**Hand-over note after the customer visit: folding camera quadcopter**

The customer makes gadgets for a large electronics brand, which reopens their contract every year. They want a small folding quadcopter with a camera for first-time pilots, flown in gardens and large rooms. They expect 100,000 a year. As the contract can move, bought-in items must be ordinary trade types.

What it has to do:

- Weigh under 250 g at take-off, the limit of the lightest class.
- Hover for 12 minutes on a 3.7 V supply, at 24 W.
- Lift at least 1.5 times its weight with the battery half empty.
- Keep its turning rotors within a 360 mm square.
- Fold by hand into the brand's case pocket of 160 x 125 x 85 mm, obstacle sensor fitted.
- Take 5 N up or down at any motor. An open arm must not fold under 1.5 N sideways at the motor.
- Send a live 720p picture to a phone. The pilot tilts the view from level to straight down, also while it stands on a floor.
- Sense obstacles on four sides. This is sold as an extra, so the user fits it by hand, and it must go on one way only.
- Let the battery be changed without tools, yet hold it against a 15 N pull. It charges outside the craft from the brand's 5 V USB micro-B lead within 2.5 hours.
- Obey the brand's 2.4 GHz handset at 80 m.
- Look like a sports car, lit at front and rear so that the pilot sees which way it points.

It is flown in dry weather only.

Our factory and suppliers cover the usual range for consumer electronics: die casting, turned parts, circuit boards, press and wire work, plastics moulding, extrusion, sheet cutting, painting, printing and hand assembly.

# The design

## What each rotor and arm must carry

I budget 170 g. The estimated pieces add up to nearer 190 g, so I size the lift for that: 0.19 x 9.81 / 4 = 0.47 N per rotor in hover, and 0.70 N at 1.5 times the weight.

The rotor sits 83 mm along the arm from its fold axis. The 5 N load therefore gives 5 x 83 = 415 N mm at the hinge, and the 1.5 N side push gives 125 N mm.

## Fitting four long arms into the pocket

| Choice | Taken | Alternative | Why it loses |
|---|---|---|---|
| Folded arms | two levels, 23 mm apart | one level, side by side | the outer arms and their blades move out by half a pod and half a beam: 109 + 2 x 15.6 = 140 mm; the limit is 125 |
| Blades | hinged in pairs | one-piece, 132 mm | folded, it spans 222 mm lengthways or 192 mm crossways |
| Rotor | 132 mm | 90 mm | ideal hover power rises from 6.9 to 10.2 W, so 24 W would become 35 W |
| Motor leads | up through the fold axis | loop beside the hinge | the loop must follow 120° of swing in the pocket that the arm sweeps |
| Obstacle sensor | plug-in head on the roof | in the body's sides | the user could not add it by hand |

The fold axes stand at x = ±25.5 and y = ±38 mm. Open arms point 30° ahead of and behind sideways, which puts the rotors 190 mm apart across and 167 mm fore and aft.

The rear arms fold first, and their motors tuck halfway under the bonnet. The front arms then fold over them; their pods, at 30 mm height, pass only 0.5 mm above the rear hinge lugs. Front legs are 30 mm long and rear feet 7 mm, so the craft stands level.

The rotor has little room to grow on these arms: the front tips pass the bonnet's corner by less than 3 mm in plan.

## Lift from one cell

A 1503 outrunner of 4,000 rpm/V drives the blades directly. It gives 9.55 / 4,000 = 2.4 N mm per ampere.

| | Needed | Given |
|---|---|---|
| Torque, hover | about 5 N mm | 8 N mm rated |
| Torque, full thrust | about 8 N mm at 3.5 A | 14 N mm at the 6 A limit |
| Battery current, full thrust | 14 A | 1,500 mAh x 20C = 30 A |

With every motor at its limit, and 1 A for the electronics, the craft draws 25 A, still within the cell's 30 A.

Each blade turns freely on a 2.8 mm post, and spin opens it. Diagonal rotors turn the same way, so there are two hands of blade.

## A hinge that carries wires

The arm's eye turns on a 5.7 mm post of the lower shell. Above it, a hollow 5 mm journal turns in a screwed-down cap. The two bearings lie 7.7 mm apart, so 415 N mm becomes 54 N on each. At the journal's root that is 54 x 2 / 11.1 = 10 MPa, low for ABS, which yields at about 40 MPa. The 2.8 mm bore passes three 1 mm leads.

The beam is 10 mm wide and 11 mm deep. A cemented cover closes it to a box, and the walls thicken from 1.1 to 2.4 mm at the root.

Two stacked steel leaves, 0.2 and 0.25 mm thick, hold the arm. Over a free length of 16.8 mm they give about 24 N/mm. The front leaf's nose drops into one of two notches, placed 6° beyond the stops, so the arm is pressed against its stop. Between notches the leaves bend 0.9 mm. The thicker one then sees 6 x 200,000 x 0.25 x 0.9 / 16.8² = 960 MPa, which hard spring strip bears, as it yields above some 1,200 MPa.

## Camera, obstacle head and battery

The camera turns between two cheeks under the nose. Its servo rides inside it, with the horn pressed into the left cheek. Even 10 g held 12 mm off the axis needs only 1.2 N mm, against 10 N mm rated. As the camera tilts, its lower edge clears the floor by 2.7 mm.

The obstacle head has four infrared emitters at 64 mm height, above the front hubs at 54 mm, and one receiver. Its stem is 14.8 mm wide in front and 12.8 mm behind, with 0.15 mm of play, so it cannot go in reversed.

The cell sits in a hard case with its charger and slides into a tunnel from the tail. The last 6 mm stand out as a grip. Pinching it lifts a latch with a 1.4 mm barb.

## Materials and processes

At 100,000 a year the plastic shapes are worth moulds.

| Pieces | Material | Process | What it asks |
|---|---|---|---|
| Shells, nose, deck | ABS | injection moulding | mostly 1.2 mm walls; most edges where mould halves shut lean 3° |
| Arms, covers, legs, feet, hinge caps | ABS | injection moulding | the arms' wire way is open below |
| Belly tray, yoke and cheek caps; camera, head and pack halves | ABS | injection moulding | camera bores split on their axis |
| Windscreen, tail lens, diffuser | PC | injection moulding | 0.1 mm bond line; the tail lens is dyed red |
| Lens discs | PC sheet | die cutting | flat, 0.5 mm |
| Blades | PA6 | injection moulding | trailing edge no thinner than 0.5 mm |
| Detent and backing leaves | spring steel | stamping | nose bent across the grain |
| Six circuit boards | FR4 | etched and soldered | dowels, screws or slots locate them |

Motors, servo, camera module, flow sensor, cell, connectors, lamps and all 58 screws are bought.

## Leads and boards

The flight board lies on a deck above the battery tunnel. Each motor's three leads end there in a keyed plug. Camera and servo leads pass through the hollow right trunnion to a video board in the belly. The control aerial runs under the cabin roof, and the Wi-Fi aerial hangs out behind the belly housing.

## Assembly and service

1. Build each arm with motor, leads, cover and leg.
2. Set one arm on its post, slide in its leaves and screw down its cap. It then stays put while the next goes in.
3. Fit nose, deck and flight board, and plug in the leads.
4. Close the upper shell with six screws from below, then add the belly with its camera.
5. Check each motor's direction before the blades go on.
6. Plug in the obstacle head and slide in the pack.

A blade comes off with one screw. An arm needs the upper shell off.

## Check against the note

The model that follows does not yet have the three changes asked for in this table, nor the hinge clearances asked for below it. Its release waits for all of them, the arms' hold first.

| Target | Verdict |
|---|---|
| Under 250 g | met: 170 g budget, about 190 g by adding pieces |
| 12 minutes | to be tested: 1.5 Ah / 7 A = 12.9 minutes to an empty cell, very tight; at the 24 W asked for below it is 5.55 Wh / 24 W = 13.9 minutes, and how much of its charge the cell really gives must be measured |
| 24 W, 3.7 V | voltage met; power missed at 190 g: 7 A x 3.7 V = 26 W; the mouldings must thin until the craft weighs under 190 x (24 / 26)^(2/3) = 180 g, and where they can spare it has to be worked out |
| 1.5 times weight | to be tested: 4 x 0.77 N / 1.864 N = 1.65 estimated |
| 360 mm square | met: 322 x 299 mm |
| Case pocket | met: about 140 x 109 x 73 mm |
| 5 N at a motor | to be tested: journal 10 MPa, but the wire way weakens the eye, whose stress has yet to be worked out |
| 1.5 N sideways | missed: estimated 1.8 N with friction, only 0.8 N without. An arm that folds in flight drops the craft, so the springs must hold it against the full 1.5 N without counting on friction; that takes 1.5 / 0.8 = 1.9 times their force, and whether the leaves and the arm's notched eye bear it has to be checked |
| 720p, level to down | tilt met: 90°, floor cleared by 2.7 mm; live picture to be tested |
| Obstacle sensing | fitting by hand, one way: met; sensing to be tested |
| Battery change, 15 N pull | change without tools: met; pull to be tested: 15 N on two catch faces of 2.1 x 1.3 mm is only 2.7 MPa, but it also bends the thin catches, and that needs its own sum first |
| Charge in 2.5 hours | to be tested: 1.5 h at 1 A plus the taper |
| 80 m control | to be tested |
| Car look, lit ends | look and lamps met; telling front from rear to be tested: the front shines white and the tail red, since with two white ends only the lit shapes would differ |
| Ordinary bought parts | missed for three until suppliers confirm them as stock types: the motor's bell with its two blade posts, the servo's horn with its 6 mm pivot and the battery plug's grooved body; any of these that is no stock type must become our own piece on an ordinary part, which costs some mass; the motor's must raise the blades by less than 31.5 - 30.6 = 0.9 mm, or the folded rear hubs strike the shell's ledge above them, and hinge play can already use up that gap |
| Dry weather | met; nothing is sealed |

Weak spots, all still open:

- Arm holding depends on friction, which wear will change.
- Hinge play lets a rotor move about 1 mm up or down until lift takes it up. A folded front pod can therefore sag and rub on the rear hinge lug, 0.5 mm below it, and a folded rear hub can touch the ledge 0.9 mm above. Before release, both gaps must grow beyond the play, or the hinge must be made tighter.
- The blades' blunt trailing edge costs some efficiency; its share in the missed 24 W is to be calculated.
- Mass is the first thing to bring down, since flight time and power both hang on it.

design.py (build123d, millimetres) builds the pieces and their assembly, and ends with product, the parts list, where each made piece names the folder of its shop programs. Its other words: bodies: what moves as one, the first standing still; joins: how the copies of a body hold; joints: a tree, each at 0 in the pose drawn; after: joints that move first; flexible: thin and springy; stops: copies that meet at the end of a range; followers: pushed along until they touch; cables: drawn only; order: each copy with the way it comes from, and how far; show: about six seconds of the product at work; comes_out: pulls right out; bends: pressed aside as the other moves; limbs: a latch, tab or flap that bends as part of its piece; yearly: how many are made in a year; spec: the ratings, loads, sizes and flows of such a product; drives: what moves each axis; tools: tool points with their payload; balances: it walks, flies, swims or balances. Part 1 of 3:

FILE: design.py
"""Folding brushless camera quadcopter. The nose points to -y, the craft's left side is +x."""
import math
from functools import cache

from build123d import *


# ---- Mouldings and screws
WALL, THIN, WEB = 1.2, 1.0, 1.3  # shells; small covers; the lower shell's tall ribs
DRAFT, LEAST_DRAFT, SHUT_DRAFT = 1.0, 0.6, 3.0  # degrees; the last on the edges of openings, along which a mould's halves shut on each other
COVE, FINE_COVE = WALL / 2, THIN / 2  # radius of the inside corners, half a wall; the seats of square-edged parts stay sharp
GATE_ROOM = 0.55  # by how much a fit stands back at a gate, for its vestige
PILOT, CLEAR, WELL = 1.3, 1.9, 3.7  # holes for a 1.7 thread-forming screw and its head
FINE_PILOT, FINE_CLEAR, FINE_WELL = 1.1, 1.6, 3.1  # the same for a 1.4 screw
BOSS, FINE_BOSS = 4.0, 3.4
GLUE, PLAY = 0.1, 0.1  # bond line; room on each side of a moulded fit
PEG, PEG_HOLE = 1.4, 1.5  # moulded dowels

# ---- Skeleton
HINGE_X, HINGE_Y = 25.5, 38  # the four fold axes
FRONT_Z, REAR_Z = 30, 7  # underside of the front and the rear pods
SWEEP, FOLD = 30, 120  # an open arm's angle to the x axis, and its swing to lie along the body
REACH, CRANK = 83, 4.5  # from the fold axis to the rotor: along the beam, and across it
TILT_Y, TILT_Z, TILT = -64.6, 17.6, 6.5  # camera axis, and how far the camera looks down
TILT_RANGE = 90

# ---- Arm: origin on the fold axis at the pod's underside, x along the beam
BEAM_W, BEAM_LOW, BEAM_TOP = 10, 2.5, 13.5
ROOT_LOW, ROOT_TOP, RAMP = 6.3, 12.85, (23, 29.5)
ARM_WALL, ROOT_WALL, ROOT_END = 1.1, 2.4, 14  # the side walls are thick up to ROOT_END and thin out to the ramp's end
EYE_R, EYE_ARC = 4.95, (63, 227)  # the round end of the root, and the angles between which it lies
NOTCH = [(3.3, 0, 1.1), (4.8, 1.2, 0.3), (4.9, 2.6), (7, 2.6)]  # half of a detent notch: radius, offset, corner radius
NOTCH_LEAD = 6  # the notches lie 6 degrees beyond the stops, so the leaf holds the arm against them
EYE_BORE, JOURNAL, JOURNAL_TOP, WIRE_BORE = 5.8, 5, 17, 2.8
HINGE_PLAY, POST_LAND = 0.05, 2  # room on each side of post and journal; the post's length in the eye
LEAD_SLOT = (3.2, -30)  # from the channel into the eye: width, direction
POD_D, POD_TOP, MOTOR_SEAT = 21.2, 12.3, 9.6
POD_ROOM, LEG_DISC = 18.8, 18.5
LEG_TOP = [(8.2, -4.6, 0.6), (12.6, -4.6, 1), (13.4, 0, 18), (12.6, 4.6, 1), (8.2, 4.6, 0.6)]  # about the rotor axis
LEG_TIP = [(9.3, -2.9, 0.6), (11.7, -2.9, 0.8), (12.1, 0, 12), (11.7, 2.9, 0.8), (9.3, 2.9, 0.6)]
FOOT_TIP = [(8.7, -4.2, 0.6), (12.1, -4.2, 1), (12.8, 0, 16), (12.1, 4.2, 1), (8.7, 4.2, 0.6)]
LEG_SCREW, COVER_SCREW, COVER_ENDS = 4.4, 50, (7.5, 71)
LEG_SEAT, COVER_SEAT = 2.7, 5  # heights at which they are screwed on
COVER_LAP = 2.2  # height of the cover's edges, which are cemented to the channel's walls
LEAF, LEAF_CORNER, LEAF_SPAN = (18.2, 6.1, 0.2), 0.5, 16.8  # detent spring of two leaves: length, height, the front leaf's thickness; free length between its pockets
BACKING_T = 0.25  # thickness of the flat leaf behind it
LEAF_BEND, LEAF_ANGLE, LEAF_FLANK = 0.8, 55, 0.65  # the front leaf's V-shaped nose: inner radius, slope, straight flank
LEAF_AT, LEAF_LOW = 5.25, 6.6  # its face from the fold axis, with the nose drawn 0.5 into the notch; its lower edge
LEG_PLUG = (7.8, 11.8, 3.1, 5)  # the leg's tenon in the pod: x from and to, half width, height

# ---- Hinge cap: origin as the front left arm's, x outward, y toward the body's middle
CAP_LOW, CAP_T, CAP_RING = 13, 2, 6.9
CAP = [(-9.2, -11, 1.6), (-4.8, -11, 1.2), (2, -2.4), (2, 2.4), (-1.2, 9.9, 1), (-4, 12.9), (-6, 12.4), (-7.4, 8, 3), (-7.4, -6, 1), (-9.2, -7.4, 1.2)]
CAP_SCREW, CAP_EAR, CAP_PEG = (-7.4, -9.2), (-4.7, 12), (-2.9, 9.3)  # its own screw; the shell's screw that passes through it; its dowel

# ---- Motor and blade: the motor's origin is the middle of its base's underside
BELL_D, BELL_LOW, BELL_TOP = 18, 2.9, 9
MOTOR_BOLTS, MOTOR_BOLT_R = (60, 180, 300), 5  # 3 x M1.6 on a 10 mm circle
MOTOR_WINDOW, MOTOR_WINDOW_R = 3.6, 5.4  # three windows in the base, between the bolts; two take the pod's pegs
LEAD_EXIT = (6.8, 2.1)  # the base's notch for the leads: inner radius, half width
SHAFT, BEARING = 1.5, (4, 2)  # 681X bearings
STATOR_D, STATOR_LOW, STATOR_H, SLOTS = 15, 4.2, 3, 9
BEARING_Z = (0, STATOR_LOW + STATOR_H + 0.2 - BEARING[1])
PIVOT_R, POST_D, POST_TOP = 5.1, 2.8, 13.4
HUB_D, HUB_H, HUB_LIFT = 5.6, 4.9, PLAY
BLADE_SWING = 131  # from the radial, until a blade meets its neighbour's hub
# Blade sections: radius, leading edge, trailing edge, height of the chord's middle, pitch angle, thickness
BLADE = [(1, -2.2, 2.2, 3.5, 0, 1.9), (4, -3.5, 3.4, 3.5, 6, 1.8), (7, -4.8, 4.7, 3.3, 13, 1.6), (10, -5.8, 6.1, 3.0, 17, 1.5), (14, -6.6, 7.6, 2.8, 18, 1.4),
         (18, -6.7, 8.4, 2.6, 17.5, 1.3), (23, -6.8, 9.0, 2.5, 16.5, 1.3), (30, -6.6, 9.2, 2.4, 15, 1.2), (38, -6.0, 8.7, 2.6, 13.5, 1.1), (46, -5.1, 7.5, 2.8, 12, 1.0),
         (53, -4.2, 5.9, 3.1, 10.5, 0.9), (57, -3.5, 4.5, 3.3, 10, 0.85), (61, -2.7, 2.6, 3.5, 9, 0.8)]
BLADE_NOSE, BLADE_TAIL = 0.3, 0.5  # radius of the leading edge; the trailing edge's land is the least that the mould fills

# ---- Body. Plan outlines are right halves from nose to tail: (x, y, corner radius)
HULL = [(0, -79.8, 100), (15.8, -77.9, 4), (27.9, -70.2, 4), (30.3, -52, 80), (30.6, -27.5, 7), (21.8, -20.5, 5), (19.8, 6, 200), (19.3, 52.4, 4), (0, 54.7, 110)]
LUG = [(8, 24), (15, 16.8), (32, 31.4, 3), (31, 46.6, 3), (17.5, 52.1), (8, 46)]  # over and under a rear hinge; its inner end lies within the waist
LUG_EDGE, LUG_TOP = 26.8, 29.5
NOSE_Y, NOSE_TOP, NOSE_PLAY = -66, 47.6, 0.15
LEDGE_LOW, LEDGE_TOP, BELLY_Z = 31.5, 32.9, 10.8
FRONT_SEAM, REAR_SEAM = FRONT_Z + CAP_LOW, REAR_Z + CAP_LOW
SEAM = [(-95, NOSE_TOP), (NOSE_Y - 0.25, NOSE_TOP), (NOSE_Y, FRONT_SEAM), (-19.5, FRONT_SEAM), (-13, LEDGE_TOP), (12.8, LEDGE_TOP), (15.15, 30.3), (15.7, REAR_SEAM), (70, REAR_SEAM)]  # (y, z)
# Bonnet and waist: y, height of the shoulder, of the top's edge and of its crown
DECK_LINE = [(-82, 48.3, 48.9, 49.3), (-70, 48.7, 49.8, 51.2), (-60, 49.2, 50.9, 52.5), (-44, 50.3, 52.3, 53.6), (-28, 51.2, 53.2, 54.2), (-18, 51.5, 53.6, 54.2),
             (0, 51.4, 53.6, 54), (37, 50.6, 52.2, 52.5), (58, 50.2, 51.5, 51.8)]
SHOULDER = 2.6  # width of the bevel along the top
# Cabin: y, half width at z = 50, half width and height of the roof's edge
CABIN = [(-31, 21.2, 17.6, 56.4), (-18, 19.4, 15.9, 58.5), (-10, 18.8, 15.2, 59.2), (3, 18.3, 14.7, 59.3), (14, 18, 14.6, 58.5), (27, 17.7, 14.6, 56.5), (38, 17.2, 14.7, 54.3), (50, 16.7, 14.8, 53)]
CABIN_CROWN = 0.7
SCREEN_Y, SCREEN_Z, SCREEN_SLOPE, SCREEN_T = -26.8, 54.7, 26, 1.3  # a point of the windscreen's plane, its slope and thickness
SCREEN = [(0, -27, 200), (16.1, -26.4, 1.2), (14.3, -20.2, 2), (0, -20, 300)]
TAIL_SLOPE = [(10, -0.6), (39.4, -0.6), (41.8, 1.2), (49.8, 3.2), (54.2, 7.6), (66, 20)]  # (z, how far the tail has drawn in)
TAIL_LAMP_Y, TAIL_LAMP_Z, TAIL_LAMP_LOW = 37, 49.6, 42.6
RIB = [(-72, 10.4, -0.15), (-66, 12, 0.45), (-58, 13.9, 0.75), (-50, 15.4, 0.8), (-42, 16.6, 0.55), (-34, 17.4, -0.15)]  # bonnet ribs: y, x, height
BUTTON_Y, BUTTON_D, BUTTON_NECK, BUTTON_ROOT = -37.3, 8, 4.6, -29.6
SWITCH_Y, KEY_GAP = -39.7, 0.35  # the button's post, and its play over the switch
SHELL_SCREWS = [(23.4, -57, FRONT_SEAM, 0), (HINGE_X + CAP_EAR[0], CAP_EAR[1] - HINGE_Y, FRONT_SEAM, CAP_T),
                (HINGE_X + CAP_EAR[0], HINGE_Y - CAP_EAR[1], REAR_SEAM, CAP_T)]  # x, y, seam, and the cap that lies between the bosses
FOLDED_STOPS = [(-24.7, FRONT_SEAM), (26.4, REAR_SEAM)]  # where the folded arms bear
TUB_X, TUB_FRONT, TUB_STEP, TUB_LOW, TUB_NOSE = 17, -49, -0.4, 19, 22.5
TAIL_RISE, THUMB_NOTCH = 50, (11.4, 40)  # where the belly begins to rise at 45 degrees; width and end of the round notch under the pack's latch
RAIL_X, RAIL_RAMP = 9.5, (50.2, 53.3)  # the rails under the pack rise from the sill at 30 degrees
BAY_X, BAY_LOW, BAY_TOP = 14.6, 18.4, 35.7  # battery opening
GRILLE_PITCH, GRILLE_W, GRILLE_LOW, GRILLE_TOP = 2.8, 1.45, 40.2, 46.2
LIGHT_STRIP = [(0, 37.5), (14.4, 37.5, 1), (16.6, 41, 3), (17.4, 44.7, 0.8), (25.6, 44.7, 0.5), (25.6, 46.2, 0.5), (14.3, 46.2, 1), (13.1, 39, 0.5), (0, 39)]  # (x, z)
BELLY_LAMP = (9, 10, 16)  # x, y and flange height

# ---- Inside
DECK_TOP, BOARD_Z, BOARD_T = BAY_TOP + THIN, 39.5, 1.0
DECK_SCREWS, DECK_PEGS = [(11, -41.3), (16.3, 19)], [(0, -42.3), (15.25, 15.4)]
FLIGHT_BOARD, LEAD_NOTCH = (35, -44, 33), (14.2, -2, 3.6)  # width, front and rear edge; x, y and width of the notch for the belly lamp's lead
FLIGHT_SCREWS, FLIGHT_PEGS = [(-7.5, -41), (7.5, -41), (-4.5, 30), (4.5, 30)], [(-14.3, -10.4), (0, 30.6)]
LAMP_BOARD, LAMP_HOLE = (29, 8), 9
FRONT_LAMP_Y, FRONT_LAMP_Z, TAIL_BOARD_Y, TAIL_BOARD_Z = -70.4, 41.5, 43.5, 42
SWITCH_H, KEY_TRAVEL, SOCKET_H = 5, 0.3, 8.5
PIN_PITCH, HEADER_PIN = 2.54, 0.64  # 0.1 inch pin header
BULKHEAD_Y, BULKHEAD_T = -20.4, 1.6
VIDEO_BOARD, VIDEO_Z = (30.6, -38, -3.4), 14.3
BELLY_SCREWS, BELLY_SEAT, BELLY_PEGS = [(13.2, -35), (13.2, -6.4)], 12.8, [(-13.2, -30.9), (9.7, -5.6)]
MOTOR_SOCKET, MOTOR_PITCH, MOTOR_PLUG_TOP = (4.6, 8.8, 5), 2.5, 6.4
CAMERA_ROOM = 14.8  # radius of the scoop over the camera

# ---- Belly housing and camera; the camera's origin is on its tilt axis
TRAY_LOW, TRAY_TOP, TRAY_FRONT, TRAY_JOINT, TRAY_REAR, YOKE_H = 9.3, TUB_LOW - 0.05, -50, -39.5, -1.1, 4.6
CHEEK_D, CHEEK_IN, CHEEK_OUT, CHEEK_SCREW = 16, 13.2, 19.4, -5.3
TRUNNION = 6
FLOW_Y, ANTENNA_X = -30, 8
CHEEK_SCREW_X = [s * (CHEEK_IN + CHEEK_OUT) / 2 for s in (1, -1)]
FACE = [(0, -8.4), (9, -8.4, 2), (9.4, 0.8, 5), (12.3, 9.8, 1.8), (9.7, 13.2, 1.8), (0, 13.2)]  # (x, z)
CAMERA_WAIST = [(0, -11.2), (11.8, -11.2, 3), (12.6, -3, 5), (12.6, 10.1, 1.8), (9.9, 13.5, 1.8), (0, 13.5)]
CAMERA_BACK = [(-2, -11.5), (8.2, -10.9, 3), (13.3, -3.6, 3), (13.3, 4, 6), (8.6, 11.2, 9), (2.5, 13.5, 6), (-2, 13.8)]  # (y, z)
FACE_Y, LENS_Z, LENS_D, EYE_AT, EYE_D, LENS_T = -12.3, -2.2, 7.5, (5.7, 8.7), 5.2, 0.5
CAMERA_SCREW, FACE_T, MODULE_T = (6, 7.4), 2.15, 3.35
SERVO = (-5.9, 10.1, -4, 11, 8)  # case: x from and to, y from and to, thickness
HORN, HORN_GRIP = (14.6, 16.2, 1.6, 6.4), 0.04  # its arm: x from and to, half width, length; by how much its pocket is tight on each side

# ---- Obstacle head and battery pack
HEAD_Y, HEAD_W, HEAD_L = 0.5, 23.6, 27
HEAD_LOW, HEAD_SEAM, HEAD_EDGE, HEAD_TOP, DOME_TOP = 60.3, 64.2, 66.9, 68.8, 72.6
HEAD_BOARD, HEAD_BOARD_Z, HEAD_POSTS = (19, 22.4), 62.3, [(6, 7.5), (-6, -7.5)]  # the board stands 1 mm over the floor, for its clipped leads
EMITTERS = [(HEAD_W / 2, 0), (HEAD_L / 2, 90), (HEAD_W / 2, 180), (HEAD_L / 2, 270)]  # distance to the wall, direction
EMITTER_BACK, EMITTER_LEAD = 3.7, 1.25  # from the wall to a lamp's flange, and on to its leads
EMITTER_NOTCH = 4  # width of the notch in the board's edge in which a lamp lies
RECEIVER_LEADS = [(-1.3, 1.9), (0, 1.9), (1.3, 1.9)]
STEM = [(0, -3), (7.4, -3, 1.4), (6.4, 3, 1.4), (0, 3)]  # wider in front, so that the head goes in one way only
STEM_LOW, COLLAR_LOW, PORT = 43.5, 55, 3.2
PORT_RIM = (1.1, 0.5)  # how far the emitters' rims stand out at the sides, and at the ends
LIGHT_WELL = [(0, -3.75), (1.7, -3.75, 1.5), (5.7, -1.5, 1.2), (5.7, 1.5, 1.2), (1.7, 3.75, 1.5), (0, 3.75)]  # wall between receiver and emitters
PACK = [(0, -19.5), (14.2, -19.5, 1.8), (14.2, 58.7, 1.8), (0, 60.3, 90)]  # its last 6 mm stand out of the tail as a grip
PACK_LOW, PACK_SEAM, PACK_TOP, PACK_LAP = 20.3, 23, 35.4, 1.8
PACK_LEAD_IN, GRIP_RIBS = (2.6, 1.5), (55.2, 57.3)
LATCH_W, LATCH_T, LATCH_ROOT, LATCH_BARB = 16.6, 1.6, 31, 49.3
BARB_H, CATCH_GAP = 1.4, 0.3
CELL, CELL_Y = (25, 60, 10), -5.6
CHARGE_BOARD, CHARGE_Y, CHARGE_Z, CHARGE_LAMP = (25, 12.4), -12.5, 27.8, (10.5, -15.8)
PLUG_Z, PLUG_PITCH, PLUG_LEGS_Y = 25.6, 4, -23.6
USB_X, USB_Z, USB_BODY = 7.8, 27.8, (2.9, 8)

SIDE, FRONT = Plane.YZ, Plane.XZ  # sketches of (y, z), raised along +x; of (x, z), raised along -y
FAR = 120


# ================================================================ Drafted shapes
def slope(degrees):
    return math.tan(math.radians(degrees))


def polar(r, degrees):
    return r * math.cos(math.radians(degrees)), r * math.sin(math.radians(degrees))


def rect(x0, x1, y0, y1, r=0):
    return [(x0, y0, r), (x1, y0, r), (x1, y1, r), (x0, y1, r)]


def centred(w, h, r=0, x=0, y=0):
    return rect(x - w / 2, x + w / 2, y - h / 2, y + h / 2, r)


def whole(half):
    """A symmetric outline from its right half; a point on the axis stays only if it is a rounded crown."""
    return [p for p in half if p[0] or len(p) > 2] + [(-p[0], *p[1:]) for p in half[::-1] if p[0]]


def ring(points, z=0, inset=0):
    """The lines and arcs of an outline of (x, y, corner radius), drawn in by inset, at height z."""
    spots = [Vector(p[0], p[1], z) for p in points]
    hand = math.copysign(1, sum(a.cross(b).Z for a, b in zip(spots, spots[1:] + spots[:1])))
    corners = []
    for k, p in enumerate(spots):
        a, b = (p - spots[k - 1]).normalized(), (spots[(k + 1) % len(spots)] - p).normalized()
        turn, bisector = math.atan2(a.cross(b).Z, a.dot(b)), Vector(0, 0, 1).cross(a + b).normalized()
        p = p + bisector * (hand * inset / math.cos(turn / 2))
        r = points[k][2] if len(points[k]) > 2 else 0
        r = r and max(r - inset * hand * math.copysign(1, turn), 0.15)
        run = r * abs(math.tan(turn / 2))
        corners.append((p - a * run, r and p + bisector * math.copysign(r / math.cos(turn / 2) - r, turn), p + b * run))
    edges = []
    for (start, middle, end), after in zip(corners, corners[1:] + corners[:1]):
        edges += [Edge.make_three_point_arc(start, middle, end)] if middle else []
        edges.append(Edge.make_line(end, after[0]))
    return edges


def flank(a, b):
    """The flat, conical or ruled face between two matching edges."""
    if a.geom_type == GeomType.LINE:
        return Face(Wire.make_polygon([a @ 0, a @ 1, b @ 1, b @ 0]))
    c, shift = a.arc_center, b.arc_center - a.arc_center
    if math.hypot(shift.X, shift.Y) > 1e-7:
        return Face.make_surface_from_curves(a, b)
    return Face.revolve(Edge.make_line(a @ 0, b @ 0), math.degrees(a.length / a.radius), Axis(c, (a @ 0 - c).cross(a % 0)))


def stack(points, *levels, at=Plane.XY):
    """A solid through an outline at several (height, inset)."""
    rings = [ring(points, z, inset) for z, inset in levels]
    flanks = [flank(a, b) for low, high in zip(rings, rings[1:]) for a, b in zip(low, high)]
    return Solid(Shell([Face(Wire(rings[0])), *flanks, Face(Wire(rings[-1]))])).transform_shape(at.reverse_transform)


def block(points, z0, z1, draft=0, inset=0, at=Plane.XY):
    """An outline raised from z0 to z1, and narrowing on its way by the draft."""
    return stack(points, (z0, inset), (z1, inset + abs(z1 - z0) * slope(draft)), at=at)


def across(profile, half=FAR, inset=0):
    """A side profile of (y, z), drawn right across the craft."""
    return block(profile, -half, half, inset=inset, at=SIDE)


def post(x, y, d, z0, z1, draft=0, at=Plane.XY):
    """A round post or hole of diameter d at z0, narrowing toward z1 by the draft."""
    base, h = Plane((x, y, z0), z_dir=(0, 0, z1 - z0)), abs(z1 - z0)
    return (Solid.make_cone(d / 2, d / 2 - h * slope(draft), h, base) if draft else Solid.make_cylinder(d / 2, h, base)).transform_shape(at.reverse_transform)


def turned(profile, x=0, y=0, at=Plane.XY):
    """A profile of (radius, height, corner radius) turned about an upright axis."""
    face = Face(Wire(ring(profile))).transform_shape(Plane.XZ.reverse_transform)
    return Solid.revolve(face, 360, Axis.Z).translate((x, y, 0)).transform_shape(at.reverse_transform)


def peg(x, y, z0, z1, d=PEG):
    """An upright dowel with a lead-in."""
    r = d / 2 - (z1 - z0 > 3) * (z1 - z0) * slope(LEAST_DRAFT)
    return turned([(0, z0), (d / 2, z0), (r, z1 - 0.3), (r - 0.25, z1), (0, z1)], x, y)


def blend(*sections):
    """A ruled solid through (outline, height, inset)."""
    return Solid.make_loft([Wire(ring(*s)) for s in sections], ruled=True)


def inside_corners(shape, where=lambda p: True):
    """The edges at which two faces meet in a sharp inside corner, picked by where their middles lie."""
    solid, normals = shape.solid(), {}
    for face in solid.faces():
        for edge in face.edges().filter_by(lambda e: where(e @ 0.5)):
            normals.setdefault(edge, []).append(face.normal_at(edge @ 0.5))
    return [edge for edge, n in normals.items() if n[0].get_angle(n[-1]) > 50 and solid.is_inside(edge @ 0.5 + (n[0] - n[-1]) * 0.02)]


def on(value, *levels):
    return any(abs(value - level) < 1e-3 for level in levels)


def within(p, spots, reach):
    return any(math.hypot(p.X - x, p.Y - y) < reach for x, y, *_ in spots)


def coved(room, where, radius=COVE):
    """A room with round edges, so that it leaves round inside corners in the piece."""
    return room.solid().fillet(radius, room.edges().filter_by(lambda e: where(e @ 0.5)))


def pair(*shapes):
    """Shapes of the left side with their mirror images."""
    return [*shapes, *(s.mirror(Plane.YZ) for s in shapes)]


def sides(spots):
    return [(s * p[0], *p[1:]) for p in spots for s in (1, -1)]


def smooth(rows, at):
    """The row at a place, on curves through the given rows that never overshoot."""
    rates = [[(v - u) / (b[0] - a[0]) for u, v in zip(a, b)] for a, b in zip(rows, rows[1:])]
    slopes = [rates[0], *([2 * p * q / (p + q) if p * q > 0 else 0 for p, q in zip(a, b)] for a, b in zip(rates, rates[1:])), rates[-1]]
    k = min(max(sum(r[0] <= at for r in rows) - 1, 0), len(rows) - 2)
    h = rows[k + 1][0] - rows[k][0]
    t = (at - rows[k][0]) / h
    return [(1 + 2 * t) * (1 - t) ** 2 * a + t * (1 - t) ** 2 * h * p + t * t * (3 - 2 * t) * b + t * t * (t - 1) * h * q for a, b, p, q in zip(rows[k], rows[k + 1], slopes[k], slopes[k + 1])]


def stations(start, end, count):
    return [start + (end - start) * k / (count - 1) for k in range(count)]


# ================================================================ Skin of the body
@cache
def hull_side(inset):
    """The hull's side from bonnet to tail as a chain of points."""
    return sorted((p.Y, p.X) for e in ring(whole(HULL), 0, inset) for t in stations(0, 1, 40) if (p := e @ t).X > 0)


def half_width(y, inset):
    chain, y = hull_side(inset), min(max(y, -66), 46)
    (y0, x0), (y1, x1) = next(two for two in zip(chain, chain[1:]) if two[1][0] > y)
    return x0 + (x1 - x0) * (y - y0) / (y1 - y0)


def crowned(y, foot, edge, crown, radius, floor):
    """A section across the body: a flank from foot (x, z) to edge (x, z), a blend, and an arched top."""
    foot, edge, apex = Vector(foot[0], y, foot[1]), Vector(edge[0], y, edge[1]), Vector(0, y, 2 * crown - edge[1])
    a, b, low = edge + (foot - edge).normalized() * radius, edge + (apex - edge).normalized() * radius, Vector(foot.X, y, floor)
    flip = lambda p: Vector(-p.X, p.Y, p.Z)
    runs = [(low, foot), (foot, a), (a, edge, b)]
    runs += [(b, apex, flip(b)), *([flip(p) for p in run[::-1]] for run in runs[::-1]), (flip(low), low)]
    return Wire([Edge.make_bezier(*run) if len(run) > 2 else Edge.make_line(*run) for run in runs])


def bonnet_z(x, y):
    _, _, edge, crown = smooth(DECK_LINE, y)
    return crown - (crown - edge) * (x / half_width(y, SHOULDER)) ** 2


@cache
def deck_loft(wall):
    """Bonnet, shoulders and the waist's ledge, a little wider than the hull."""
    sections = []
    for y in stations(DECK_LINE[0][0], DECK_LINE[-1][0], 51):
        _, shoulder, edge, crown = smooth(DECK_LINE, y)
        foot = (half_width(y, -2) - 0.45 * wall, shoulder - (edge - shoulder) * 2.2 / SHOULDER - wall)
        sections.append(crowned(y, foot, (half_width(y, SHOULDER) - 0.45 * wall, edge - wall), crown - wall, 1, 5))
    return Solid.make_loft(sections)


@cache
def cabin_loft(wall, side_wall):
    sections = []
    for y in stations(CABIN[0][0], CABIN[-1][0], 16):
        _, base, roof, edge = smooth(CABIN, y)
        sections.append(crowned(y, (base - side_wall, 50 - wall), (roof - 0.8 * side_wall, edge - wall), edge + CABIN_CROWN - wall, 1, 46 - wall))
    return Solid.make_loft(sections)


def screen_plane(depth=0):
    return Plane((0, SCREEN_Y, SCREEN_Z), x_dir=(1, 0, 0), z_dir=(0, -slope(SCREEN_SLOPE), 1)).offset(-depth)


def upper_inset(z):
    return (z - LEDGE_TOP) * slope(0.8)


@cache
def upper_skin(wall=0.0):
    """The upper shell's outer body, or with wall the room inside it."""
    low = 16 - wall
    tail = whole([(0, -FAR), (60, -FAR), (60, 47.6), HULL[-1]])
    hull = block(whole(HULL), low, 70, 0.8, upper_inset(low) + wall)
    with BuildPart() as ledge:  # the level of the lugs' tops, with a fillet to the hull
        add([hull, block(centred(90, 190), low, LUG_TOP - wall)])
        fillet(inside_corners(ledge.part), COVE)
    with BuildPart() as skin:
        add(deck_loft(wall))
        add(cabin_loft(wall, 1.4 * wall) & block(centred(80, 200), -60, 0, at=screen_plane(wall)))
        add(hull, mode=Mode.INTERSECT)
        add(stack(tail, *((z - 0.3 * wall, inset + 1.05 * wall) for z, inset in TAIL_SLOPE)), mode=Mode.INTERSECT)
        add([lug & ledge.part for lug in pair(stack(LUG, (low + 1, wall - 0.05), (LUG_EDGE - 0.4 * wall, wall + 0.12), (LUG_TOP + COVE + 0.1 - wall, 2.7 + 0.45 * wall)))])
    return skin.part.solid()


def below_seam():
    return across([*SEAM, (SEAM[-1][0], -30), (SEAM[0][0], -30)])


def above_seam():
    return across([*SEAM, (SEAM[-1][0], 100), (SEAM[0][0], 100)])


def at_hinges(*shapes, front=True, rear=True):
    """Shapes drawn about a front left hinge (origin on its axis at the pod's underside), repeated at the others."""
    fore = [s.translate((HINGE_X, -HINGE_Y, FRONT_Z)) for s in shapes]
    aft = [s.mirror(Plane.XZ).translate((0, 0, REAR_Z - FRONT_Z)) for s in fore]
    return pair(*fore * front, *aft * rear)


def tail_lamp_room(inset=0):
    """What the tail lamp takes of the shell: a band round the roof's end, and a drop at each corner."""
    band = whole([(0, 47.9, 60), (15.7, 46.5, 3), (16.6, TAIL_LAMP_Y, 1), (FAR, TAIL_LAMP_Y), (FAR, FAR), (0, FAR)])
    drop = [(11.4, 48), (16.4, 46.6), (25, 46.6), (25, 61), (11.4, 61)]
    levels = (TAIL_LAMP_LOW + inset, 2.3 + inset), (TAIL_LAMP_LOW + 1, 1.3 + inset), (TAIL_LAMP_Z + 0.5, 0.2 + inset)
    return block(band, TAIL_LAMP_Z + inset, 60, -SHUT_DRAFT, inset).fuse(*pair(stack(drop, *levels)))


def screen_window(inset=0):
    return block(whole(SCREEN), 50.5, 62, inset=inset)


def button_slot():
    """The cut that frees the power button as a tongue of the bonnet."""
    keyhole = lambda grow, end: post(0, BUTTON_Y, BUTTON_D + 2 * grow, 51, 57).fuse(block(rect(-BUTTON_NECK / 2 - grow, BUTTON_NECK / 2 + grow, BUTTON_Y, end), 51, 57))
    return keyhole(1, BUTTON_ROOT).cut(keyhole(0, BUTTON_ROOT + 1))


def head_socket():
    return block(whole(STEM), HEAD_LOW + 1, COLLAR_LOW - 0.5, LEAST_DRAFT, -0.16).translate((0, HEAD_Y, 0))


def bay_opening():
    return block(rect(-BAY_X, BAY_X, 48.5, 60), BAY_TOP, 10, -SHUT_DRAFT)


# ================================================================ Shells
def bonnet_rib():
    sections = []
    for y in stations(RIB[0][0], RIB[-1][0], 9):
        _, x, high = smooth(RIB, y)
        inner, top, outer = (Vector(x + dx, y, bonnet_z(x + dx, y) + dz) for dx, dz in ((-2, -0.55), (-0.4, 2 * high + 0.55), (4.2, -0.55)))
        sections.append(Wire([Edge.make_bezier(inner, top, outer), Edge.make_line(outer, inner)]))
    return Solid.make_loft(sections)


def boss_web(screw, d, height):
    """Joins a screw's boss to the slanting wall beside it."""
    x, y, z, cap = screw
    z += cap * (height > 0)
    return block(rect(0, 5, 0.6 - d / 2, d / 2 - 0.6), z, z + height, -LEAST_DRAFT).rotate(Axis.Z, math.copysign(50, -y)).translate((x, y, 0))


@cache
def make_upper_shell():
    with BuildPart() as inside:
        add(at_hinges(*(block(rect(-3, 7, s * 2, s * (2 + WALL)), JOURNAL_TOP + PLAY, 26, -LEAST_DRAFT) for s in (1, -1))))  # back up each hinge cap, and guide its leads
        add([post(x, y, BOSS, z + cap, z + 14, -LEAST_DRAFT) for x, y, z, cap in sides(SHELL_SCREWS)])
        add(pair(boss_web(SHELL_SCREWS[2], BOSS, 12)))
        add([post(0, SWITCH_Y, 2.2, BOARD_Z + BOARD_T + SWITCH_H + KEY_GAP, 56, -DRAFT), post(0, BUTTON_Y, 6.2, bonnet_z(0, BUTTON_Y) - 0.3 - WEB, 56)])
        add(block(whole(STEM), COLLAR_LOW, 62, -DRAFT, -WEB).translate((0, HEAD_Y, 0)))
        add(upper_skin(WALL / 2), mode=Mode.INTERSECT)
        add(pair(block(rect(10, 22, 22, 43), LUG_TOP - WALL / 2, 45)), mode=Mode.SUBTRACT)
    with BuildPart() as shell:
        add(upper_skin())
        fillet(inside_corners(shell.part, lambda p: p.Z > TAIL_LAMP_Z), COVE)  # foot of the cabin
        add(pair(bonnet_rib()))
        add(across(rect(-95, -68, 48.3, 51.9)).cut(stack(whole(HULL), (48.2, -0.6), (52, 3.2))), mode=Mode.SUBTRACT)  # bevel of the bonnet's front edge
        # Roof panel, and the two side windows in each flank of the cabin
        add(block(centred(24, 13.6, 2.8, y=29.8), 52, 62).cut(cabin_loft(0.25, 0)), mode=Mode.SUBTRACT)
        add(pair(block([(17.4, -15.5), (16.1, -12), (15.7, -5), (17.4, -4)], 55.3, 61, -3), block([(17.4, -2.4), (15.5, -1), (15.2, 9), (17.4, 12.5)], 55.3, 61, -3)), mode=Mode.SUBTRACT)
        add(upper_skin(WALL), mode=Mode.SUBTRACT)
        add([below_seam(), bay_opening()], mode=Mode.SUBTRACT)
        fillet(inside_corners(shell.part, lambda p: p.Y < NOSE_Y - 2 and NOSE_TOP < p.Z < NOSE_TOP + 2), COVE)  # runs on from the bonnet's front edge along both shoulders
        add(inside.part)
        fillet(inside_corners(shell.part, lambda p: within(p, [(0, HEAD_Y)], 10) or p.Z > NOSE_TOP and within(p, sides(SHELL_SCREWS[:2]), BOSS * 0.6)), COVE)  # roots of collar and bosses
        fillet(inside_corners(shell.part, lambda p: on(p.Z, LUG_TOP - WALL)), COVE)  # under the lugs' tops
        add([post(x, y, PILOT, z + cap, z + cap + 5.5) for x, y, z, cap in sides(SHELL_SCREWS)], mode=Mode.SUBTRACT)
        add([screen_window(), tail_lamp_room(), button_slot(), head_socket()], mode=Mode.SUBTRACT)
        # The button's dished face
        add(post(0, BUTTON_Y, 5.4, bonnet_z(0, BUTTON_Y) - 0.3, 58), mode=Mode.SUBTRACT)
    return shell.part


@cache
def make_windscreen():
    """Diffuser over the status lamp, cemented into the cabin's window from inside."""
    layer = lambda top, bottom: block(centred(60, 40), -top, -bottom, at=screen_plane())
    with BuildPart() as pane:
        add(screen_window(GLUE) & layer(0, WALL + 0.5))
        add(screen_window(-0.6) & layer(WALL + GLUE, WALL + SCREEN_T))  # flange
        add(screen_window(SCREEN_T) & layer(SCREEN_T, 4), mode=Mode.SUBTRACT)
    return pane.part


@cache
def make_tail_lens():
    with BuildPart() as lens:
        add(upper_skin())
        add(tail_lamp_room(GLUE), mode=Mode.INTERSECT)
        add(upper_skin(WALL), mode=Mode.SUBTRACT)
    return lens.part


def lower_inset(z):
    return (LEDGE_TOP - z) * slope(LEAST_DRAFT)


@cache
def lower_skin(wall=0.0):
    """The lower shell's outer body, or with wall the room inside it."""
    top, floor = 45 + wall, BELLY_Z + wall
    bevel = lambda inset: ((floor + 1 - 0.6 * wall, inset), (floor, inset + 1 - 0.6 * wall))
    tub = whole([(0, TUB_FRONT), (TUB_X + 0.1, TUB_FRONT, 2), (TUB_X + 0.1, 11.5), (26, 22), (26, 62), (0, 62)])
    keel = [(-60, TUB_NOSE), (-40.3, TUB_NOSE), (-39.2, TUB_LOW), (TUB_STEP - 0.2, TUB_LOW), (TUB_STEP, 5), (TAIL_RISE - BELLY_Z + 5, 5), (70, BELLY_Z + 70 - TAIL_RISE), (70, 50), (-60, 50)]
    with BuildPart() as skin:
        add(block(tub, LEDGE_TOP + 2, 6, LEAST_DRAFT, wall) & across(keel, inset=wall))
        add(block(centred(90, 190), LEDGE_LOW + (LEDGE_TOP - LEDGE_LOW) * wall / WALL, top + 1))
        add(stack(whole(HULL), (top, lower_inset(top) + wall), *bevel(lower_inset(BELLY_Z + 1) + wall)), mode=Mode.INTERSECT)
        add(pair(stack(LUG, (REAR_SEAM + 1 + wall, wall), *bevel(wall + 0.15))))
    return skin.part.solid()


def arm_sweep():
    """What an arm's root sweeps out of the wall, between its open and its folded stop."""
    open_side, folded_side = -CRANK - BEAM_W / 2 + 0.04, CRANK - BEAM_W / 2 + 0.04
    along = lambda u: tuple(a + b for a, b in zip(polar(u, -SWEEP), polar(open_side, 90 - SWEEP)))
    return block([along(2), along(25), (25, 0), (25, 19), (folded_side, 19), (folded_side, 9), (-2, 0)], ROOT_LOW - 2 * PLAY, 16, -SHUT_DRAFT)


def nose_edge(z, gap=0.0):
    """(y, z) on the joint between the nose and the shells, which leans forward above and below their seam."""
    return NOSE_Y - gap - abs(z - FRONT_SEAM) * slope(SHUT_DRAFT), z


def nose_gap(gap=0.0):
    return across([(-FAR, 0), *(nose_edge(z, gap) for z in (0, FRONT_SEAM, 70)), (-FAR, 70)])


def sill_cuts():
    """The lower edge of the battery opening, which leaves a ramp up to each rail, and the round notch under the latch."""
    rise = slope(30)
    ramp = block([(RAIL_RAMP[0] - 1, BAY_LOW - 1), (RAIL_RAMP[1] + 1 / rise, BAY_LOW - 1), (RAIL_RAMP[0] - 1, BAY_LOW + (RAIL_RAMP[1] - RAIL_RAMP[0] + 1) * rise)], RAIL_X - 0.4, RAIL_X + WEB + 0.4, at=SIDE)
    half = BAY_X + (BAY_TOP - REAR_SEAM) * slope(SHUT_DRAFT) - 0.1
    sill = block(rect(-half, half, 51.15, 60), BAY_LOW, REAR_SEAM + 1, -SHUT_DRAFT).fuse(*pair(block(rect(RAIL_X - 0.3, RAIL_X + WEB + 0.3, RAIL_RAMP[0], 52), BAY_LOW + 0.5, REAR_SEAM + 1)))
    w, end = THUMB_NOTCH[0] / 2, THUMB_NOTCH[1]
    return [sill.cut(*pair(ramp)), block([(-w, end, w - 0.2), (w, end, w - 0.2), (w, 59), (-w, 59)], BELLY_Z - 0.1, REAR_SEAM + 0.6, -SHUT_DRAFT)]


def camera_scoop(wall=0.0):
    """The nose's floor arches over the camera."""
    return post(TILT_Y, TILT_Z, 2 * (CAMERA_ROOM + wall), -CHEEK_IN - 0.4 - wall, CHEEK_IN + 0.4 + wall, at=SIDE) & across(rect(-80, -50, LEDGE_LOW + (0.5 if wall else -0.3), 40))


def screw_seat(seam, cap):
    """Height of a shell screw's head."""
    return seam + cap - CAP_T - WALL


def arm_pockets():
    return at_hinges(arm_sweep().cut(post(0, 0, 7, 0, 20)))

@cache
def make_lower_shell():
    floor, bay_floor = BELLY_Z + WALL, TUB_LOW + WALL
    back, r, shoulder = -LEAF_AT - LEAF[2] - BACKING_T, EYE_BORE / 2 - HINGE_PLAY, ROOT_LOW - HINGE_PLAY
    with BuildPart() as hinge:  # seat of one arm: post, spring pockets, the cap's boss and the open stop
        land = ROOT_LOW + POST_LAND
        add(turned([(1.7, 2), (4, 2), (3.9, shoulder), (r, shoulder), (r - POST_LAND * slope(LEAST_DRAFT), land), (r - 0.4, land + 0.4), (1.8, land + 0.4)]))
        add([block(rect(back - 1.3, front, s * LEAF_SPAN / 2, s * 10.4), CAP_LOW, 2, -LEAST_DRAFT) for s, front in ((1, -2), (-1, -3.4))])
        add([post(*CAP_SCREW, FINE_BOSS + 0.2, CAP_LOW, 2, -LEAST_DRAFT), block(rect(1.1, 12, -11, -9.42), CAP_LOW, 2, -LEAST_DRAFT).rotate(Axis.Z, -SWEEP)])
    leaf_pocket = block(rect(back, back + 1, -LEAF[0] / 2 - PLAY, LEAF[0] / 2 + PLAY), LEAF_LOW, CAP_LOW + 1, -LEAST_DRAFT)
    with BuildPart() as inside:
        add(at_hinges(*hinge.solids()) + at_hinges(block(centred(2, WEB, x=CAP_SCREW[0] - 2, y=CAP_SCREW[1]), CAP_LOW - 0.5, 2, -LEAST_DRAFT), front=False))
        add([post(x, y, WELL + 2.5, z, z - 12, -LEAST_DRAFT) for x, y, z, _ in sides(SHELL_SCREWS)])
        add(pair(boss_web(SHELL_SCREWS[1], WELL + 1, -12)))
        add(pair(*(block(centred(3, 2.2, x=HINGE_X - 1.5, y=y), z, z - 12, -LEAST_DRAFT) for y, z in FOLDED_STOPS)))
        # Battery tunnel: walls, rails, the latch's catch and the bulkhead that backs the plug
        add(pair(block(rect(BAY_X, BAY_X + WEB, 11.5, 50.4), BAY_TOP, BELLY_Z, -LEAST_DRAFT), block(rect(RAIL_X, RAIL_X + WEB, 16.5, RAIL_RAMP[1]), bay_floor, BELLY_Z, -LEAST_DRAFT)))
        add(block(rect(-10, 10, LATCH_BARB + CATCH_GAP, LATCH_BARB + CATCH_GAP + WEB), bay_floor, BELLY_Z, -LEAST_DRAFT))
        add(block(rect(-16.3, 16.3, BULKHEAD_Y - BULKHEAD_T + 0.15, BULKHEAD_Y - 0.15), BAY_TOP, TUB_LOW, -LEAST_DRAFT))
        add(pair(post(*DECK_SCREWS[0], FINE_BOSS + 0.2, BAY_TOP, BELLY_Z, -LEAST_DRAFT)))
        add([post(*BELLY_LAMP[:2], 7.8, BELLY_LAMP[2] - 1, BELLY_Z, -DRAFT), post(*DECK_PEGS[0], 2.6, BAY_TOP, TUB_NOSE, -LEAST_DRAFT)])  # the lamp's seat; a prop under the power switch
        # Lugs for the nose
        add(pair(block(rect(LAMP_HOLE - 3, LAMP_HOLE + 3, FRONT_LAMP_Y + 0.1, FRONT_LAMP_Y + 0.1 + WEB), FRONT_LAMP_Z + 2.5, LEDGE_LOW, -LEAST_DRAFT),
                 blend((rect(LAMP_HOLE + 1.8, LAMP_HOLE + 3.3, FRONT_LAMP_Y + 0.5, FRONT_LAMP_Y + 6), LEDGE_LOW), (rect(LAMP_HOLE + 1.9, LAMP_HOLE + 3.2, FRONT_LAMP_Y + 0.6, FRONT_LAMP_Y + 1.6), FRONT_LAMP_Z))))
        add(lower_skin(WALL / 2), mode=Mode.INTERSECT)
    with BuildPart() as guides:  # ribs beside the pack, tongues that locate the upper shell's skirt, and the deck's rear bosses
        add(pair(*(block(rect(BAY_X, 16.3, y, y + WEB), BAY_TOP, BELLY_Z, -LEAST_DRAFT) for y in (-14, -6))))
        add(pair(*(block(rect(half_width(y, WALL + 0.3) - WEB - 0.1, half_width(y, WALL + 0.3), y - 2, y + 2), LEDGE_LOW, LEDGE_TOP + 2, DRAFT) for y in (-6, 8))))
        add(pair(post(*DECK_SCREWS[1], FINE_BOSS + 0.2, BAY_TOP, BELLY_Z, -LEAST_DRAFT), block(centred(2, 2, x=DECK_SCREWS[1][0] + 2, y=DECK_SCREWS[1][1]), REAR_SEAM, BELLY_Z, -LEAST_DRAFT)))
        add(lower_skin(WALL / 2), mode=Mode.INTERSECT)
    with BuildPart() as shell:
        add(lower_skin())
        fillet(inside_corners(shell.part, lambda p: on(p.Z, LEDGE_LOW, TUB_NOSE, TUB_LOW)), COVE)
        add([lower_skin(WALL), above_seam(), nose_gap()], mode=Mode.SUBTRACT)
        nose_floor = block(whole(HULL), LEDGE_LOW, LEDGE_TOP, inset=2.5)
        add(nose_floor & across(rect(nose_floor.bounding_box().min.Y + GATE_ROOM, NOSE_Y + 1, 0, 60)))  # floor under the nose, with a flat for the gate
        add([inside.part, camera_scoop(WALL)])
        # Round the corners of the tub and the bulkhead, then those on the ledge and the belly's floor
        fillet(inside_corners(shell.part, lambda p: abs(p.X) < TUB_X and TUB_FRONT < p.Y < 0 and p.Z < LEDGE_LOW), COVE)
        fillet(inside_corners(shell.part, lambda p: on(p.Z, LEDGE_TOP) and abs(p.X) > 16), COVE)
        fillet(inside_corners(shell.part, lambda p: on(p.Z, floor) and (abs(p.X) < TUB_X or p.Y < HINGE_Y + 5)), COVE)
        add(guides.part)
        add([*arm_pockets(), *sill_cuts(), camera_scoop()], mode=Mode.SUBTRACT)
        # The leaves' pockets, and the dowels for hinge caps and deck
        add(at_hinges(leaf_pocket, post(*CAP_SCREW, FINE_PILOT, CAP_LOW, CAP_LOW - 5)), mode=Mode.SUBTRACT)
        add(at_hinges(peg(*CAP_PEG, CAP_LOW, CAP_LOW + CAP_T - 0.2)) + [peg(x, y, BAY_TOP, DECK_TOP + 0.4, WEB - 0.1) for x, y in DECK_PEGS])
        # Two hollow feet under the tail
        add(pair(blend((rect(14.4, 19.4, 31, 45, 1.5), BELLY_Z + 0.5), (rect(15.4, 18.4, 33, 41.9, 1.2), 1.2), (rect(15.9, 17.9, 33.9, 41, 0.7), 0.5))))
        add(pair(blend((rect(16.2, 18.2, 32.1, 43.9, 0.6), floor + COVE), (rect(16.4, 17.4, 34, 40.9, 0.3), 2.4))), mode=Mode.SUBTRACT)
        # Screw wells and holes, the plug's notch, the lamp's seat and the way for the video lead
        add([post(x, y, FINE_BOSS + 0.4, VIDEO_Z + BOARD_T, TUB_LOW + 0.2, -DRAFT) for x, y in sides(BELLY_SCREWS)])
        add([post(x, y, PILOT, VIDEO_Z, TUB_LOW + 0.4) for x, y in sides(BELLY_SCREWS)] + [post(x, y, PEG_HOLE + 0.2, TUB_LOW - 1, bay_floor + 1) for x, y in BELLY_PEGS], mode=Mode.SUBTRACT)
        add([post(x, y, WELL, screw_seat(z, cap), z - 12, -LEAST_DRAFT).fuse(post(x, y, CLEAR, z + 1, z - 4)) for x, y, z, cap in sides(SHELL_SCREWS)], mode=Mode.SUBTRACT)
        add([post(x, y, FINE_PILOT, BAY_TOP, BAY_TOP - 5) for x, y in sides(DECK_SCREWS)], mode=Mode.SUBTRACT)
        add(pair(block(centred(FINE_CLEAR, 4, x=LAMP_HOLE, y=FRONT_LAMP_Y), FRONT_LAMP_Z - FINE_CLEAR / 2, 46, -LEAST_DRAFT)), mode=Mode.SUBTRACT)
        add(block(centred(8.4, 5, y=BULKHEAD_Y), PLUG_Z - 2.8, 40, -DRAFT), mode=Mode.SUBTRACT)
        add([post(*BELLY_LAMP[:2], 5.2, BELLY_Z - 1, BELLY_LAMP[2], -LEAST_DRAFT), block(centred(8.4, 5.2, 1, *VIDEO_LEAD), TUB_LOW - 1, bay_floor + 1)], mode=Mode.SUBTRACT)
    return shell.part


def nose_lights(inset=0):
    """The light strip, the grille's eight slots and the two square lamps, drawn along y."""
    slots = [centred(GRILLE_W, GRILLE_TOP - GRILLE_LOW, 0.55, k * GRILLE_PITCH, (GRILLE_TOP + GRILLE_LOW) / 2) for k in (-4, -3, -2, -1, 1, 2, 3, 4)]
    lamps = [centred(2.8, 3.4, 0.5, s * 24.2, 40.4) for s in (1, -1)]
    return [block(o, 69, 82, inset=inset, at=FRONT) for o in (whole(LIGHT_STRIP), *slots, *lamps)]


def nose_room():
    return stack(whole(HULL), (0, 2.4), (35, 2.4), (36.8, 1.5), (80, 1.5))


def diffuser_room():
    return block(whole(HULL), 0, 80, inset=2.85)


@cache
def make_nose():
    rise = 15 * slope(LEAST_DRAFT)
    with BuildPart() as nose:
        add(stack(whole(HULL), (31, 1.7), (32.4, 0.4), (33.4, 0.4), (34, 1.1), (35, 1.1), (36.6, 0.25), (48, 0.25)))
        add(across([*(nose_edge(z, NOSE_PLAY) for z in (LEDGE_LOW - 0.1, FRONT_SEAM, NOSE_TOP - GLUE)), (NOSE_Y - 15, NOSE_TOP - GLUE - rise), (NOSE_Y - 15, LEDGE_LOW - 0.1 + rise)]), mode=Mode.INTERSECT)
        add(nose_room(), mode=Mode.SUBTRACT)
        # Headlamp recesses
        add([s.cut(block(whole(HULL), 30, 50, inset=0.55)) for s in pair(block([(16.9, 37.7, 0.3), (26.3, 37.7, 0.6), (26.3, 43.4, 0.6), (18.6, 43.4, 0.6)], 68, 82, at=FRONT))], mode=Mode.SUBTRACT)
        add(nose_lights(), mode=Mode.SUBTRACT)
    return nose.part


@cache
def make_diffuser():
    """One clear moulding behind the nose, whose bars fill the lamp openings."""
    with BuildPart() as diffuser:
        add(block(whole(HULL), 37, 47.1, inset=1.5 + GLUE) & across([(-68, 37.1), (-68, 47), (-82, 46.8), (-82, 37.3)], 26))
        add([bar & block(whole(HULL), 30, 50, inset=0.35) for bar in nose_lights(PLAY)])
        add(diffuser_room(), mode=Mode.SUBTRACT)
        add([post(s * LAMP_HOLE, FRONT_LAMP_Z, FINE_BOSS, BOARD_T - FRONT_LAMP_Y, 76.6, -DRAFT, FRONT) for s in (1, -1)])
        add([post(s * LAMP_HOLE, FRONT_LAMP_Z, FINE_PILOT, 70, 76, at=FRONT) for s in (1, -1)], mode=Mode.SUBTRACT)
    return diffuser.part


@cache
def make_deck():
    posts = [(x, y, BOARD_Z) for x, y in FLIGHT_SCREWS] + [(s * LAMP_HOLE, TAIL_BOARD_Y, TAIL_BOARD_Z) for s in (1, -1)]
    with BuildPart() as deck:
        add(block(whole([(0, -44), (13, -44, 2), (13, -24), (15.7, -21), (15.7, 12), (17.9, 14), (17.9, 21), (15.7, 22.4), (15.7, 49, 1), (0, 49)]), BAY_TOP, DECK_TOP))
        add([post(x, y, FINE_BOSS, z, DECK_TOP, -DRAFT) for x, y, z in posts])
        add([post(x, y, 2, BOARD_Z, DECK_TOP, -DRAFT) for x, y in ((0, SWITCH_Y), (0, HEAD_Y + 4))])  # props under switch and socket
        add([post(x, y, 2.6, BOARD_Z, DECK_TOP, -DRAFT).fuse(peg(x, y, BOARD_Z, BOARD_TOP + 0.4)) for x, y in FLIGHT_PEGS])
        add([post(x, y, FINE_PILOT, z, z - 3.9) for x, y, z in posts], mode=Mode.SUBTRACT)
        add([post(x, y, FINE_CLEAR, BAY_TOP, DECK_TOP) for x, y in sides(DECK_SCREWS)] + [post(x, y, WEB, BAY_TOP, DECK_TOP) for x, y in DECK_PEGS], mode=Mode.SUBTRACT)
        # Ways for the battery plug and the belly lamp's lead, and windows that save weight
        add([block(o, BAY_TOP, DECK_TOP) for o in (rect(-7.5, 7.5, -34.5, -1, 2), rect(-10, 10, 8.5, 26, 3), rect(-10, 10, 34, 39.5, 2), centred(4, 4, 1, 16, LEAD_NOTCH[1]))], mode=Mode.SUBTRACT)
    return deck.part


# ================================================================ Arms
def arm_underside(lift=0):
    """(x, z) along the arm's lower edge."""
    return [(-20, ROOT_LOW + lift), (RAMP[0] + lift / 3, ROOT_LOW + lift), (RAMP[1] + lift / 3, BEAM_LOW + lift), (FAR, BEAM_LOW + lift)]


def leg_plug(start=LEG_PLUG[0]):
    return rect(start, LEG_PLUG[1], -LEG_PLUG[2], LEG_PLUG[2], 0.4)


def channel(start, end):
    """Plan of the wire channel about the beam's centre line, from its near side at the root round to its far side."""
    side = [(start, BEAM_W / 2 - ROOT_WALL), (ROOT_END, BEAM_W / 2 - ROOT_WALL), (RAMP[1], BEAM_W / 2 - ARM_WALL), (end, BEAM_W / 2 - ARM_WALL)]
    return side + [(x, -y) for x, y in side[::-1]]


@cache
def make_arm_a():
    """Front left and rear right arm."""
    near, far = BEAM_W / 2 - CRANK, -BEAM_W / 2 - CRANK
    quarter = (EYE_ARC[1] - EYE_ARC[0]) / 4
    eye = [(*polar(EYE_R / math.cos(math.radians(quarter)), EYE_ARC[0] + k * quarter), EYE_R - 0.1) for k in (1, 3)]
    half = [(p[0], -p[1], *p[2:]) for p in NOTCH[:0:-1]] + NOTCH
    flare = ROOT_TOP - 0.7  # lead-in for the leaf's nose
    notch = stack(half, (BEAM_LOW, 0), (flare, (BEAM_LOW - flare) * slope(DRAFT)), (BEAM_TOP, -1.3))
    way = [(x, y - CRANK, 10 if x <= RAMP[1] else 0) for x, y in channel(COVER_ENDS[0], COVER_ENDS[1] + 0.2)]
    pod, r = (REACH, -CRANK), POD_D / 2
    on_rim = lambda p: p.X < 11 or p.X < REACH - 1 and abs(p.Y + CRANK) > BEAM_W / 2 - 0.5
    on_pod = lambda points: [(p[0] + REACH, p[1] - CRANK, *p[2:]) for p in points]
    with BuildPart() as arm:
        add(block([(2.9, far, 1.5), (REACH, far), (REACH, near), (10, near, 6), *eye], BEAM_LOW, BEAM_TOP + 1, DRAFT))
        # The top steps down to the root along a slanting line
        step = [(-30, ROOT_TOP), (-2.5, ROOT_TOP, 12), (2.5, BEAM_TOP, 12), (FAR, BEAM_TOP), (FAR, 30), (-30, 30)]
        add(block(step, -60, 60, at=FRONT).rotate(Axis.Z, -35).translate((19.5, -CRANK, 0)), mode=Mode.SUBTRACT)
        fillet([e for e in arm.edges() if e.bounding_box().min.Z > ROOT_TOP - 0.1 and on_rim(e.center())], 1)
        add(block([*arm_underside(), (FAR, -5), (-20, -5)], -30, 30, at=FRONT), mode=Mode.SUBTRACT)
        add([post(*pod, POD_D - 1.2, POD_TOP, 20, -30), *(notch.rotate(Axis.Z, a) for a in (90 - NOTCH_LEAD, 90 + FOLD + NOTCH_LEAD))], mode=Mode.SUBTRACT)
        # Pod with the leg's seat
        add(turned([(0, 0), (r - 0.1, 0), (r, BEAM_LOW), (r - 0.2, POD_TOP - 1.1, 1), (r - 0.75, POD_TOP), (0, POD_TOP)], *pod))
        add(stack(on_pod(LEG_TOP), (0, 0), (BEAM_LOW, -0.06), (10, 0.25)) & block([(REACH, -1), (REACH + 16, -1), (REACH + 16, 3.6), (REACH + 9.6, 9.9), (REACH, 9.9)], -30, 30, at=FRONT))
        add(coved(post(*pod, POD_ROOM - 0.2, MOTOR_SEAT, 20, -DRAFT), lambda p: on(p.Z, MOTOR_SEAT), FINE_COVE), mode=Mode.SUBTRACT)
        add([peg(REACH + x, y - CRANK, MOTOR_SEAT, MOTOR_SEAT + 1.2, MOTOR_WINDOW - PLAY) for x, y in (polar(MOTOR_WINDOW_R, a) for a in (120, 240))])  # locate and clock the motor
        # Hollow journal, wire channel and the room under the motor
        ceiling, floor, bore, top = ROOT_TOP - ARM_WALL, MOTOR_SEAT - ARM_WALL, WIRE_BORE / 2, JOURNAL / 2 - (JOURNAL_TOP - CAP_LOW) * slope(LEAST_DRAFT)
        add(turned([(0, ROOT_TOP - 1), (JOURNAL / 2 + 0.3, ROOT_TOP - 1), (JOURNAL / 2 + 0.3, ROOT_TOP - 0.05), (JOURNAL / 2, CAP_LOW + 0.1), (top, JOURNAL_TOP - 0.3), (top - 0.25, JOURNAL_TOP), (0, JOURNAL_TOP)]))
        w, heading = LEAD_SLOT[0] / 2, LEAD_SLOT[1]
        slot = lambda along, side: tuple(a + b for a, b in zip(polar(along, heading), polar(side * w, heading + 90)))
        meet = (slot(0, 1)[1] - way[0][1]) / math.sin(math.radians(-heading))  # where the slot runs into the channel's near wall
        add([post(0, 0, EYE_BORE, ROOT_LOW, ceiling, LEAST_DRAFT), turned([(0, ROOT_LOW), (EYE_BORE / 2 + 0.25, ROOT_LOW), (EYE_BORE / 2 - 0.25, ROOT_LOW + 0.5), (0, ROOT_LOW + 0.5)]),
             turned([(0, ceiling), (bore + 0.4, ceiling), (bore, ceiling + 0.4), (bore + 0.04, JOURNAL_TOP - 0.3), (bore + 0.25, JOURNAL_TOP), (0, JOURNAL_TOP)]),
             coved(block([*way[1:-1], (4.2, far + ROOT_WALL, 1.2), (2.4, -5.4, 0.8), (*slot(4.9, -1), 0.5), slot(1, -1), slot(1, 1), (*slot(meet, 1), 3)], BEAM_LOW, ceiling, DRAFT),
                   lambda p: on(p.Z, ceiling)),
             coved(block(rect(RAMP[1] + 0.6, COVER_ENDS[1] + 0.2, far + ARM_WALL, near - ARM_WALL), BEAM_LOW, BEAM_TOP - ARM_WALL, DRAFT), lambda p: on(p.Z, BEAM_TOP - ARM_WALL)),
             coved(post(*pod, POD_ROOM, 0, floor, DRAFT), lambda p: on(p.Z, floor)), block(on_pod(rect(-14, 0, -2.2, 2.2)), 0, floor, DRAFT), block(on_pod(leg_plug(0)), 0, LEG_PLUG[3] + 0.5, DRAFT, -2 * PLAY)], mode=Mode.SUBTRACT)
        add([post(REACH + LEG_SCREW, -CRANK, FINE_BOSS + 0.2, LEG_SEAT, floor + 0.1, -DRAFT), post(COVER_SCREW, -CRANK, FINE_BOSS - 0.2, COVER_SEAT, BEAM_TOP - 0.9, -DRAFT)])
        add([block(centred(THIN, 1.2, x=x, y=y), z + COVER_LAP, ceiling + 0.3, -LEAST_DRAFT)  # rests for the cover
             for x, z, wall in ((12, ROOT_LOW, ROOT_WALL), (67, BEAM_LOW, ARM_WALL)) for y in (near - wall - 0.25, far + wall + 0.25)])
        add([post(REACH + LEG_SCREW, -CRANK, PILOT, LEG_SEAT, LEG_SEAT + 5.6), post(COVER_SCREW, -CRANK, FINE_PILOT, COVER_SEAT, COVER_SEAT + 5)], mode=Mode.SUBTRACT)
        holes = [(0, 0, 4.2), *((*polar(MOTOR_BOLT_R, a), 1.8) for a in MOTOR_BOLTS)]
        add([post(REACH + x, y - CRANK, d, floor, MOTOR_SEAT) for x, y, d in holes] + [block(on_pod(rect(-8.9, -LEAD_EXIT[0] - 0.2, -2, 2, 0.5)), floor, MOTOR_SEAT + FINE_COVE)], mode=Mode.SUBTRACT)
    return arm.part


@cache
def make_arm_b():
    """Front right and rear left arm."""
    with BuildPart() as arm:
        add(make_arm_a())
        mirror(about=Plane.XZ, mode=Mode.REPLACE)
    return arm.part


@cache
def make_arm_cover():
    """Cemented into the wire channel along both walls, it closes the beam to a box; its origin lies on the beam's centre line."""
    side = lambda low, high: block(arm_underside(low) + arm_underside(high)[::-1], -BEAM_W, BEAM_W, at=FRONT)
    with BuildPart() as cover:
        add(side(0, COVER_LAP) & block(channel(COVER_ENDS[0], COVER_ENDS[1] + 0.2), BEAM_LOW, 10, DRAFT, GLUE))
        add(side(ARM_WALL, 9) & block(channel(0, COVER_ENDS[1] + 5), BEAM_LOW, 10, inset=GLUE + WALL), mode=Mode.SUBTRACT)
        add(post(COVER_SCREW, 0, FINE_WELL + 2, BEAM_LOW + 0.5, COVER_SEAT, 2))
        add([post(COVER_SCREW, 0, FINE_WELL, BEAM_LOW, COVER_SEAT - THIN), post(COVER_SCREW, 0, FINE_CLEAR, 0, 10)], mode=Mode.SUBTRACT)
    return cover.part
